Installers of office and campus networks end their fixed cables in a 19 inch cabinet, then connect equipment with patch cords from the front. They want a one-unit, 24-port patch panel, supplied empty, that takes the unshielded keystone jacks they already stock. Today the weight of the cables often hangs on the jacks and works the terminations loose. The panel must carry that weight itself, with each cable tied separately.

Panels live indoors for 20 years or so. A single jack must be replaceable from behind without tools while its neighbours are in use. Once its cables are freed, the whole panel must come out to the front with only a screwdriver. The finish is black.

We expect to sell 50,000 a year. The maker is a cabinet and network hardware firm with laser cutting, moulding, presses, press brakes, welding, painting and assembly. It buys in castings, extrusions, fasteners, machined parts, plating and printing.

| Item | Target or limit |
|---|---|
| Rack | EIA-310 / IEC 60297, 1U: face 482.6 x 43.65 mm, M6 screws on 465.1 x 31.75 mm, posts 450 mm apart |
| Jack seat | Jack face 14.5 x 16 mm; latching opening 19.3 to 19.6 mm high in a wall 1.2 to 1.6 mm thick, its back 9 to 10 mm behind the panel's face |
| Jack body | Reaches 45 mm behind the face and 8 mm below its seat |
| Cable | About 6 mm thick, 42 g/m; straight for 25 mm behind the jack; tied with 2.5 mm ties |
| Cable load | 2 m hanging from every port: no lasting bend, no part of the panel below its lower edge |
| Plug push | 30 N at any port: no lasting bend, jack stays seated |
| Depth behind face | 120 mm at most |
| Mass | 600 g at most |
| Exposed metal | One conductor throughout |
| Factory cost | 5 euros at most |

**Design reasoning**

Positions are given from the face (rearward), the panel's lower edge (upward) and its middle (sideways).

**What the cables and plugs ask**

The cables weigh 24 x 2 m x 0.042 kg/m x 9.81 = 20 N. They hang over the rear edge of whatever holds them, so the load has a long lever to the face. The support must start at least 45 + 25 = 70 mm back and end by 120 mm. A plug pushes a jack rearward with 30 N, and the latching wall must take that.

**1. Two sheets make the jack seat**

A jack needs a snug front opening, free room for its rib and latch, then a thin wall to clip behind. I weigh three layouts.

- *All-plastic moulding.* The most loaded steel arm in decision 4 sees 178 MPa at 2 mm thick. Plastic that may hold only about 10 MPa for years would need √17.8 x 2 = 8.4 mm at the same width. Standing on a 1.5 mm floor, that leaves 3.6 mm under the seats, where jack bodies need 8 mm. Wider arms could be thinner, but would still creep under a load that never comes off.
- *One sheet folded round into a box.* This saves screws, but face and latching wall share one gauge, and folding errors shift one row of openings against the other.
- *A front frame and a separate flat latch plate.* Each gets its own gauge, and the plate can be lined up before it is tightened. I choose this.

The plate is 1.2 mm HC260LA steel, a stronger grade than the frame's, for the plugs' push. With 0.07 mm of powder on each side it measures 1.34 mm. A 1.5 mm sheet would come to 1.64 mm and a 1 mm sheet to 1.14 mm, both outside the jack's range.

Standoffs 8 mm long put the plate's back at 9.2 mm, or 9.4 mm coated. The frame's flanges stop at 7.7 mm, so the plate seats on the standoffs and not on folded edges.

Screws hold only the plate's upper edge. A lower row would put each head under a port, up to 4.2 mm below the sills, where jack bodies need 8 mm. Instead the lower edge has eight feet, 8 mm wide at 56 mm pitch, which drop into slotted lugs on the frame's lower flange. The lugs' tops are at 1.5 mm, 12 mm under the sills. Coated, the slots are 1.86 mm wide and the feet 1.34 mm thick, so the back of the plate's lower edge stays between 9.1 and 9.6 mm.

**2. Twenty-four openings between the posts**

The body is 441 mm wide, which leaves 4.5 mm to each post. Windows 14.9 mm wide at 18.3 mm pitch leave webs of 3.4 mm, more than two thicknesses of the 1.5 mm frame. The row takes 23 x 18.3 + 14.9 = 435.8 mm.

Front windows are 16.9 mm high and latch windows 19.5 mm. Coated, they are 14.76 x 16.76 mm and 14.76 x 19.36 mm. Both sills lie at 13.5 mm, so a jack sits level. The spare height in front lets the nose enter tilted.

**3. A shallow channel carries everything to the rack**

The frame is 1.5 mm DC01 with two flanges and two flat ears. Reliefs 3 mm wide and 3.5 mm deep end the flanges beside the ears, beyond the 2.5 mm outer bend radius. A 2 mm frame would add about 78 g and bring the panel to about 600 g before coating, using the whole mass allowance.

The standoffs sit 6.3 mm from the folded edge. Their usual minimum is 6 mm, but only 3.8 mm of that is flat. Moving the row in to give 6 mm of flat would leave 0.45 mm between its screw holes and the latch windows, so the short distance stays open until tested.

**4. The cable bar has three arms and one step**

Screwed-on arms would need extra fasteners and threads, and nobody asks for the bar to come off. With the cost limit in mind, I weld it to the frame. The load then bypasses the latch plate.

A middle arm halves the span. Under an even load, a span's own sag falls with the fourth power of its length, to a sixteenth. The middle arm may take up to 5/8 of the load, 12.5 N. From the flange's edge to the lip's outer edge is 95.2 mm, so the moment is 1,190 N mm. An arm 10 x 2 mm has a section modulus of 6.67 mm³: 178 MPa, against 235 MPa yield for S235. At 1.5 mm thick it would reach 317 MPa.

The arms lie on the lower flange, their undersides 1.5 mm above the panel's lower edge. That gives a lap to weld and room to sag. Up to the step their tops are at 3.5 mm, 10 mm under the sills. They then climb 9 mm at 37 degrees, which brings the cables nearer the jacks' height. The lip's lowest edge ends at 8.8 mm.

The bar starts at 78.5 mm. Each port has two slots, 3.5 x 16 mm, 10 mm apart, leaving a 6.5 mm land for its cable. The turned-down lip stiffens the strip and gives the cables a rounded edge.

**5. Making 50,000 a year**

- **Front frame:** progressive die. The flanges are folded before the windows, standoff holes and lug slots are pierced, so folding cannot shift them. A cam drives the slots' punches from the side.
- **Latch plate:** progressive die. Windows and screw holes are pierced at one station to stay in line.
- **Cable bar:** progressive die. Slots are wider than the sheet is thick and are pierced after the lip is folded. Cutting it in one piece scraps about 0.6 kg of steel, nearly four fifths of the blank, but saves joining arms to a strip.
- **Finish:** black powder. Plain steel and powder serve the cost limit better than stainless.

**6. Bought parts**

- Six blind self-clinching standoffs, M3 x 8, zinc-plated steel, in 4.25 mm holes.
- Six M3 x 5 wafer head screws. They engage 3.5 mm of thread, over one diameter. Teeth under the heads bite through the coat, lock the screws and connect plate to frame.

**7. Order of assembly**

1. Clinch the standoffs into the frame from the front, heads flush.
2. Set the bar's arms on the lower flange with their tabs against the back of the face. Weld each arm above its tab and under the arm at the flange's edge.
3. Cap the standoffs' ends and threads, then powder coat.
4. Lower the latch plate straight down behind the upper flange, its notches over the arms and its feet into the lugs' slots, and press it forward onto the standoffs.
5. Line up both rows of windows on a gauge, using the float of the 3.4 mm holes, and drive the screws from the middle outward.
6. Try jacks in the end and middle ports.

**8. Check against the brief**

- **Rack:** met. Face 482.6 x 43.65 mm, 441 mm behind the ears, slots 11 x 7 mm on the required centres.
- **Jack seat:** met at nominal sizes. Latch opening 19.36 mm, wall 1.34 mm, back at 9.4 mm, all coated. More than 0.1 mm of powder on each edge would leave under 19.3 mm, so the latch windows must be pierced 19.6 mm high.
- **Jack body:** met. Behind the plate the arms leave 13.5 - 3.5 = 10 mm below the sills and the lugs 13.5 - 1.5 = 12 mm, where 8 mm is needed. The step starts at 52.5 mm, behind the longest jack.
- **Cable and ties:** to be tested. The bar starts 33.5 mm behind the longest jack, and coated slots are 3.36 mm wide. But a cable that leaves at the seat's mid-height drops about 6 mm to the bar, and that bend must be tried; if it strains the jack, the arms need a higher step.
- **Cable load:** to be tested. The arms reach 178 MPa. I estimate 130 MPa at the corners of the ear reliefs, close to the 140 MPa I allow for DC01, and a 0.9 mm drop at the step, where 1.5 mm is free. The corners have too little left for the plugs' push, so the frame must change, as below.
- **Plug push:** met for the plate by these sums, not for the frame, and to be tested. A jack may lean on its latch or its rib alone, so the strips above and below the latch windows must each bear all 30 N. The upper strip, taken as clamped at screws 81 mm apart, sees at most 4/27 x 30 x 81 = 360 N mm. On the 1.74 mm³ left beside a screw hole that is 207 MPa. The lower strip sees most at the end ports, 14.5 mm beyond the last foot: 30 x 14.5 = 435 N mm on the 2.28 mm³ above its notches, or 191 MPa. DC01, for which I allow 140 MPa, would stay bent; HC260LA yields at 260 MPa or more. I estimate that the plate gives way 0.8 mm at most, with the feet's play, so the nose stays inside the 1.5 mm face. The frame, if clamped at the posts, sees up to 4/27 x 30 x 450 = 2,000 N mm. On the 13.7 mm³ between an ear's reliefs that is 146 MPa, before the cables' share. It needs a stronger grade than DC01, worked out under both loads.
- **Depth:** met, 103 mm of 120 mm.
- **Mass:** met, about 520 g before coating and 530 g after, of 600 g.
- **One conductor:** to be tested across the screw teeth.
- **Jack change from behind:** to be tested with jacks on tied cables; cutting a tie would take a tool. If they can't be drawn out, the buyer must be asked about ties that open by hand.
- **Panel removal to the front:** met once the jacks are unclipped and the ties cut; then only four rack screws hold it.
- **Finish and life:** black, in powder and zinc. Twenty years indoors isn't shown; the coat on pierced edges needs a corrosion test.
- **Factory cost:** not costed, and must be before release. Stamped plain steel, one coating line and the welded bar serve it; the bar's scrap and the latch plate's somewhat dearer sheet work against it.

Weak spots still open:

- The bar is for spread weight, not tugs. All 20 N on one end arm would give 1,904 / 6.67 = 285 MPa, above yield. I estimate that a relief corner starts to yield at about 14 N on the bar's corner, and that a 50 N pull bends the bar. The buyer must say what tugs to expect; they may call for stronger arms and frame.
- The standoffs' grip near the fold needs a push-out test on first samples. If it fails, sills and standoffs must sit lower.
- There is no earth stud. A site that bonds its panels needs paint-piercing washers under the rack screws; whether to supply them is a question for the buyer.

design.py (build123d, millimetres) builds the pieces and their assembly, and ends with product, the parts list, where each made piece names the folder of its shop programs. Its other words: joins: how the copies of a body hold; order: each copy with the way it comes from, and how far; stands: false if it is held, hung or bolted down; mounted: what a wall, door or bench holds; carries: the load of its use; yearly: how many are made in a year; spec: the ratings, loads, sizes and flows of such a product; tools: tool points with their payload.

FILE: design.py
"""1U 24-port keystone patch panel for unshielded jacks. Its face lies at x = 0; the cables leave toward +x."""
from math import cos, radians, sin, tan

from build123d import *


STEEL, PLATE_STEEL, BAR_STEEL = "steel DC01", "steel HC260LA", "mild steel S235"
T, BEND_R = 1.5, 1  # sheet of the frame, and the radius inside its bends
PLATE_T = 1.2  # coated, 1.25 to 1.5: a keystone clips onto a wall of 1.2 to 1.6
BAR_T, BAR_R = 2, 1.6  # the cable bar is a gauge heavier, for the load on its arms
CORNER_R = 1  # corners of the punched outlines
PUNCH_R = 0.5  # corners of the windows

# Rack face to EIA-310 / IEC 60297: 19 inch, 1U, M6 screws
WIDTH, HEIGHT = 482.6, 43.65
RACK_Y, RACK_Z = 465.1, 31.75
EAR_SLOT_L, EAR_SLOT_W = 11, 7
EAR_R = 2
RELIEF_W, RELIEF_D = 3, 3.5  # between ear and flange
BODY = 441  # all behind the ears passes between posts 450 apart

# Keystone holes for a jack face of 14.5 x 16; coated, they are 14.75 x 16.75 and 14.75 x 19.35
PORTS, PITCH = 24, 18.3
PORT_W, FRONT_H, LATCH_H = 14.9, 16.9, 19.5
SILL_Z = 13.5  # one sill for both rows: a jack lies level, and its rib hooks to its full height

# Self-clinching standoffs, M3 x 8 blind, flush in the face: they set the room for the jacks' rib and latch
STANDOFF_L, STANDOFF_D = 8, 4.2
CLINCH_D = 4.25  # their holes in the frame, within the maker's 4.22 +0.08/0
THREAD_D, THREAD_PITCH, THREAD_DEPTH = 3, 0.5, 4

# Wafer head screws, M3 x 5; teeth under the head bite through the coat, to lock it and bond the plate to the frame
HEAD_D, HEAD_H = 6, 0.8
TEETH, TOOTH_L, TOOTH_W, TOOTH_H = 12, 1, 0.5, 0.3
SCREW_L, HOLE_D = 5, 3.4
RECESS_D, RECESS_W, RECESS_DEPTH = 3, 0.7, 1.6  # cross recess
SCREW_COLUMNS, SCREW_Y = 6, 81
SCREW_Z = HEIGHT - 6.3  # one row, above the windows: heads below them would foul the jacks' bodies

# Feet on the latch plate's lower edge drop into slotted lugs on the frame's lower flange
FEET, FOOT_PITCH, FOOT_W = 8, 56, 8
FOOT_GAP = 5  # notch on each side of a foot, for the sides of its lug
LUG_L, LUG_W = 5, 16
LUG_SLOT_L, LUG_SLOT_W = 10, 2

# Arms and cable bar
ARM_W = 10
TAB_Z = 10.5  # each arm ends in a tab on the back of the face, its weld below the sill
ARM_Z = T + BAR_T / 2
NOTCH_W, NOTCH_H = 13, 4  # room in the latch plate for an arm and its weld
STEP_X, STEP_H, STEP_ANGLE = 52.5, 9, 37
BAR_X, LIP_X = 78.5, 100  # front edge and rear fold
LIP_L, LIP_ANGLE = 3, 40
TIE_X, TIE_L, TIE_W, TIE_PAIR = 89, 16, 3.5, 10  # two slots a port, for ties 2.5 wide

MID_Z = HEIGHT / 2
PLATE_X = STANDOFF_L  # front of the latch plate
FLANGE_X = PLATE_X - 0.3  # the flanges stop short, so that the screws seat the plate on the standoffs
BAR_Z = ARM_Z + STEP_H
FIELD_W = (BODY - 3 * ARM_W) / 2  # open between two arms
FIELD_Y = (FIELD_W + ARM_W) / 2
ARM_Y = [-2 * FIELD_Y, 0, 2 * FIELD_Y]
PORT_Y = [(i - (PORTS - 1) / 2) * PITCH for i in range(PORTS)]
TIE_Y = [y + side * TIE_PAIR / 2 for y in PORT_Y for side in (-1, 1)]
EAR_SLOTS = [(end * RACK_Y / 2, MID_Z + side * RACK_Z / 2) for end in (-1, 1) for side in (-1, 1)]
SCREWS = [((i - (SCREW_COLUMNS - 1) / 2) * SCREW_Y, SCREW_Z) for i in range(SCREW_COLUMNS)]
FOOT_Y = [(i - (FEET - 1) / 2) * FOOT_PITCH for i in range(FEET)]

# Middle lines of the two folded sections, as (x, z) corners
FRAME_LINE = [(FLANGE_X, HEIGHT - T / 2), (T / 2, HEIGHT - T / 2), (T / 2, T / 2), (FLANGE_X, T / 2)]
BAR_LINE = [
    (T + BAR_T / 2, TAB_Z),
    (T + BAR_T / 2, ARM_Z),
    (STEP_X, ARM_Z),
    (STEP_X + STEP_H / tan(radians(STEP_ANGLE)), BAR_Z),
    (LIP_X, BAR_Z),
    (LIP_X + LIP_L * cos(radians(LIP_ANGLE)), BAR_Z - LIP_L * sin(radians(LIP_ANGLE))),
]


def folded_section(corners, thickness, radius):
    """Sheet about a middle line, bent at each corner."""
    with BuildSketch(Plane.XZ) as section:
        with BuildLine():
            FilletPolyline(corners, radius=radius + thickness / 2)
        trace(line_width=thickness)
    return section.sketch


def make_front_frame():
    """A shallow channel with a row of windows for the jacks' noses, and a rack ear at each end."""
    with BuildPart() as frame:
        extrude(folded_section(FRAME_LINE, T, BEND_R), amount=BODY / 2, both=True)
        fillet(frame.edges().filter_by(Axis.Z).group_by(Axis.X)[-1], CORNER_R)

        # Ears, with their reliefs and slots
        with BuildSketch(Plane.YZ) as face:
            with Locations((0, MID_Z)):
                RectangleRounded(WIDTH, HEIGHT, EAR_R)
            with Locations((0, 0), (0, HEIGHT)):
                Rectangle(BODY, 2 * RELIEF_D, mode=Mode.SUBTRACT)
                with GridLocations(BODY + RELIEF_W, 0, 2, 1):
                    RectangleRounded(RELIEF_W, 2 * RELIEF_D, CORNER_R, mode=Mode.SUBTRACT)
            rows = face.vertices().group_by(Axis.Y)
            fillet([corner for corner in rows[0] + rows[-1] if abs(corner.X) < RACK_Y / 2], CORNER_R)
            with Locations(EAR_SLOTS):
                SlotOverall(EAR_SLOT_L, EAR_SLOT_W, mode=Mode.SUBTRACT)
        extrude(amount=T)

        # Windows, and holes for the standoffs
        with BuildSketch(Plane.YZ):
            with Locations([(y, SILL_Z + FRONT_H / 2) for y in PORT_Y]):
                RectangleRounded(PORT_W, FRONT_H, PUNCH_R)
            with Locations(SCREWS):
                Circle(CLINCH_D / 2)
        extrude(amount=T, mode=Mode.SUBTRACT)

        # Lugs on the lower flange, slotted for the latch plate's feet
        with BuildSketch():
            with Locations([(FLANGE_X, y) for y in FOOT_Y]):
                RectangleRounded(2 * LUG_L, LUG_W, CORNER_R)
        extrude(amount=T)
        with BuildSketch():
            with Locations([(FLANGE_X + LUG_SLOT_W / 2, y) for y in FOOT_Y]):
                RectangleRounded(LUG_SLOT_W, LUG_SLOT_L, PUNCH_R)
        extrude(amount=T, mode=Mode.SUBTRACT)
    return frame.part


def make_latch_plate():
    """The flat plate that the jacks latch behind. The bar's arms pass through notches in its lower edge."""
    with BuildPart() as plate:
        with BuildSketch(Plane.YZ.offset(PLATE_X)) as outline:
            Rectangle(BODY, HEIGHT, align=(Align.CENTER, Align.MIN))
            with Locations([(y, 0) for y in ARM_Y]):
                Rectangle(NOTCH_W, 2 * NOTCH_H, mode=Mode.SUBTRACT)
            with Locations([(y + side * (FOOT_W + FOOT_GAP) / 2, 0) for y in FOOT_Y for side in (-1, 1)]):
                Rectangle(FOOT_GAP, 2 * NOTCH_H, mode=Mode.SUBTRACT)
            fillet(outline.vertices(), CORNER_R)
            with Locations([(y, SILL_Z + LATCH_H / 2) for y in PORT_Y]):
                RectangleRounded(PORT_W, LATCH_H, PUNCH_R, mode=Mode.SUBTRACT)
            with Locations(SCREWS):
                Circle(HOLE_D / 2, mode=Mode.SUBTRACT)
        extrude(amount=PLATE_T)
    return plate.part


def make_cable_bar():
    """A slotted strip with a turned-down lip, on three stepped arms that end in upright weld tabs."""
    with BuildPart() as bar:
        extrude(folded_section(BAR_LINE, BAR_T, BAR_R), amount=BODY / 2, both=True)

        # Open fields between the arms, and tie slots
        with BuildSketch() as openings:
            with Locations((0, -FIELD_Y), (0, FIELD_Y)):
                Rectangle(BAR_X, FIELD_W, align=(Align.MIN, Align.CENTER))
            fillet(openings.vertices().group_by(Axis.X)[-1], CORNER_R)
            with Locations([(TIE_X, y) for y in TIE_Y]):
                SlotOverall(TIE_L, TIE_W)
        extrude(amount=BAR_Z + BAR_T, mode=Mode.SUBTRACT)

        tab_corners = bar.edges().filter_by(Axis.X).group_by(Axis.X)[0].group_by(Axis.Z)[-1]
        lip_corners = bar.faces().sort_by(Axis.X)[-1].edges().group_by(SortBy.LENGTH)[0]
        fillet(tab_corners + lip_corners, CORNER_R)
    return bar.part


def make_standoff():
    """Its head lies on z = 0, flush with the face."""
    # Once clinched, its hexagon head and groove fill the hole in the frame's sheet; they are drawn plain
    with BuildPart() as standoff:
        Cylinder(CLINCH_D / 2, T, align=(Align.CENTER, Align.CENTER, Align.MIN))
        Cylinder(STANDOFF_D / 2, STANDOFF_L, align=(Align.CENTER, Align.CENTER, Align.MIN))
        with Locations((0, 0, STANDOFF_L)):
            Hole(THREAD_D / 2, THREAD_DEPTH)
    return standoff.part


def make_screw():
    """The teeth bear on z = 0, and the shank points to -z."""
    up, down = (Align.CENTER, Align.CENTER, Align.MIN), (Align.CENTER, Align.CENTER, Align.MAX)
    with BuildPart() as screw:
        with Locations((0, 0, TOOTH_H)):
            Cylinder(HEAD_D / 2, HEAD_H, align=up)
            Cylinder(THREAD_D / 2, SCREW_L, align=down)
        fillet(screw.edges().sort_by(Axis.Z)[-1], HEAD_H / 2)
        chamfer(screw.edges().sort_by(Axis.Z)[0], THREAD_PITCH / 2)
        with PolarLocations((HOLE_D + HEAD_D) / 4, TEETH):
            Box(TOOTH_L, TOOTH_W, TOOTH_H, align=up)
        top = TOOTH_H + HEAD_H
        for wing in (Plane.XZ, Plane.YZ):
            with BuildSketch(wing):
                Polygon((-RECESS_D / 2, top), (0, top - RECESS_DEPTH), (RECESS_D / 2, top), align=None)
            extrude(amount=RECESS_W / 2, both=True, mode=Mode.SUBTRACT)
    return screw.part


if __name__ == "__main__":
    standoff, screw = make_standoff(), make_screw()
    assembly = Compound(children=[
        Location() * make_front_frame(),  # Front frame-1
        Location() * make_latch_plate(),  # Latch plate-1
        Location() * make_cable_bar(),  # Cable bar-1
        *[Location((0, y, z), (0, 90, 0)) * standoff for y, z in SCREWS],  # Standoff
        *[Location((PLATE_X + PLATE_T, y, z), (0, 90, 0)) * screw for y, z in SCREWS],  # Screw
    ])

FRAME, PLATE, BAR = "Front frame-1", "Latch plate-1", "Cable bar-1"
STANDOFF_COPIES = [f"Standoff-{i + 1}" for i in range(len(SCREWS))]
SCREW_COPIES = [f"Screw-{i + 1}" for i in range(len(SCREWS))]

product = {
    "name": "1U 24-port keystone patch panel",
    "yearly": 50000,
    "pieces": {
        "Front frame": {"folder": "front_frame", "material": STEEL, "finish": "black paint"},
        "Latch plate": {"folder": "latch_plate", "material": PLATE_STEEL, "finish": "black paint"},
        "Cable bar": {"folder": "cable_bar", "material": BAR_STEEL, "finish": "black paint"},
        "Standoff": {  # coated with the frame, its end and thread capped
            "bought": "blind self-clinching standoff M3 x 8, type BSO, zinc-plated steel",
            "material": "zinc steel", "finish": "black paint", "grams": 0.72,
            "threads": [{"male": False, "d": THREAD_D, "pitch": THREAD_PITCH,
                         "from": [0, 0, STANDOFF_L], "to": [0, 0, STANDOFF_L - THREAD_DEPTH]}],
        },
        "Screw": {
            "bought": "wafer head screw with cross recess and locking teeth M3 x 5, steel, black zinc plated",
            "material": "cold-heading steel C10C", "finish": "blackened steel", "grams": 0.4,
            "threads": [{"male": True, "d": THREAD_D, "pitch": THREAD_PITCH,
                         "from": [0, 0, 0], "to": [0, 0, TOOTH_H - SCREW_L]}],
        },
    },
    # Before the coat, the standoffs are clinched in and each arm gets two MIG fillets of leg 1.2 across its width:
    # one on top of its tab, one under it at the flange's edge
    "joins": [[BAR, FRAME, "weld"], *[[copy, FRAME, "press"] for copy in STANDOFF_COPIES]],
    "order": [
        {"put": [FRAME]},
        {"put": STANDOFF_COPIES, "from": [-1, 0, 0], "travel": 15},
        {"put": [BAR], "from": [1, 0, 0], "travel": 15},
        {"put": [PLATE], "from": [0, 0, 1], "travel": 50},  # its feet drop into the lugs' slots
        {"put": SCREW_COPIES, "from": [1, 0, 0], "travel": 15},
    ],
    "stands": False,
    "mounted": [FRAME],
    "carries": [{"on": [BAR], "newtons": 20}],  # 24 cables, 2 m of each, tied on port by port along the bar
    "spec": {
        "size": [WIDTH, 103, HEIGHT],
        "grams": 520,
        "watts": 0,
        "mates": [[FRAME, "rack 19 1U"], [PLATE, "keystone hole"]],
        # The whole panel, once the rack's four screws are out; a single jack unclips from the rear without tools
        "swap": {"pull": [-1, 0, 0], "grip": FRAME, "tools": True},
        "loads": [{"on": PLATE, "newtons": 30, "way": [1, 0, 0],  # a plug pushed into a jack
                   "at": [PLATE_X, PORT_Y[PORTS // 2], SILL_Z + LATCH_H]}],
    },
}
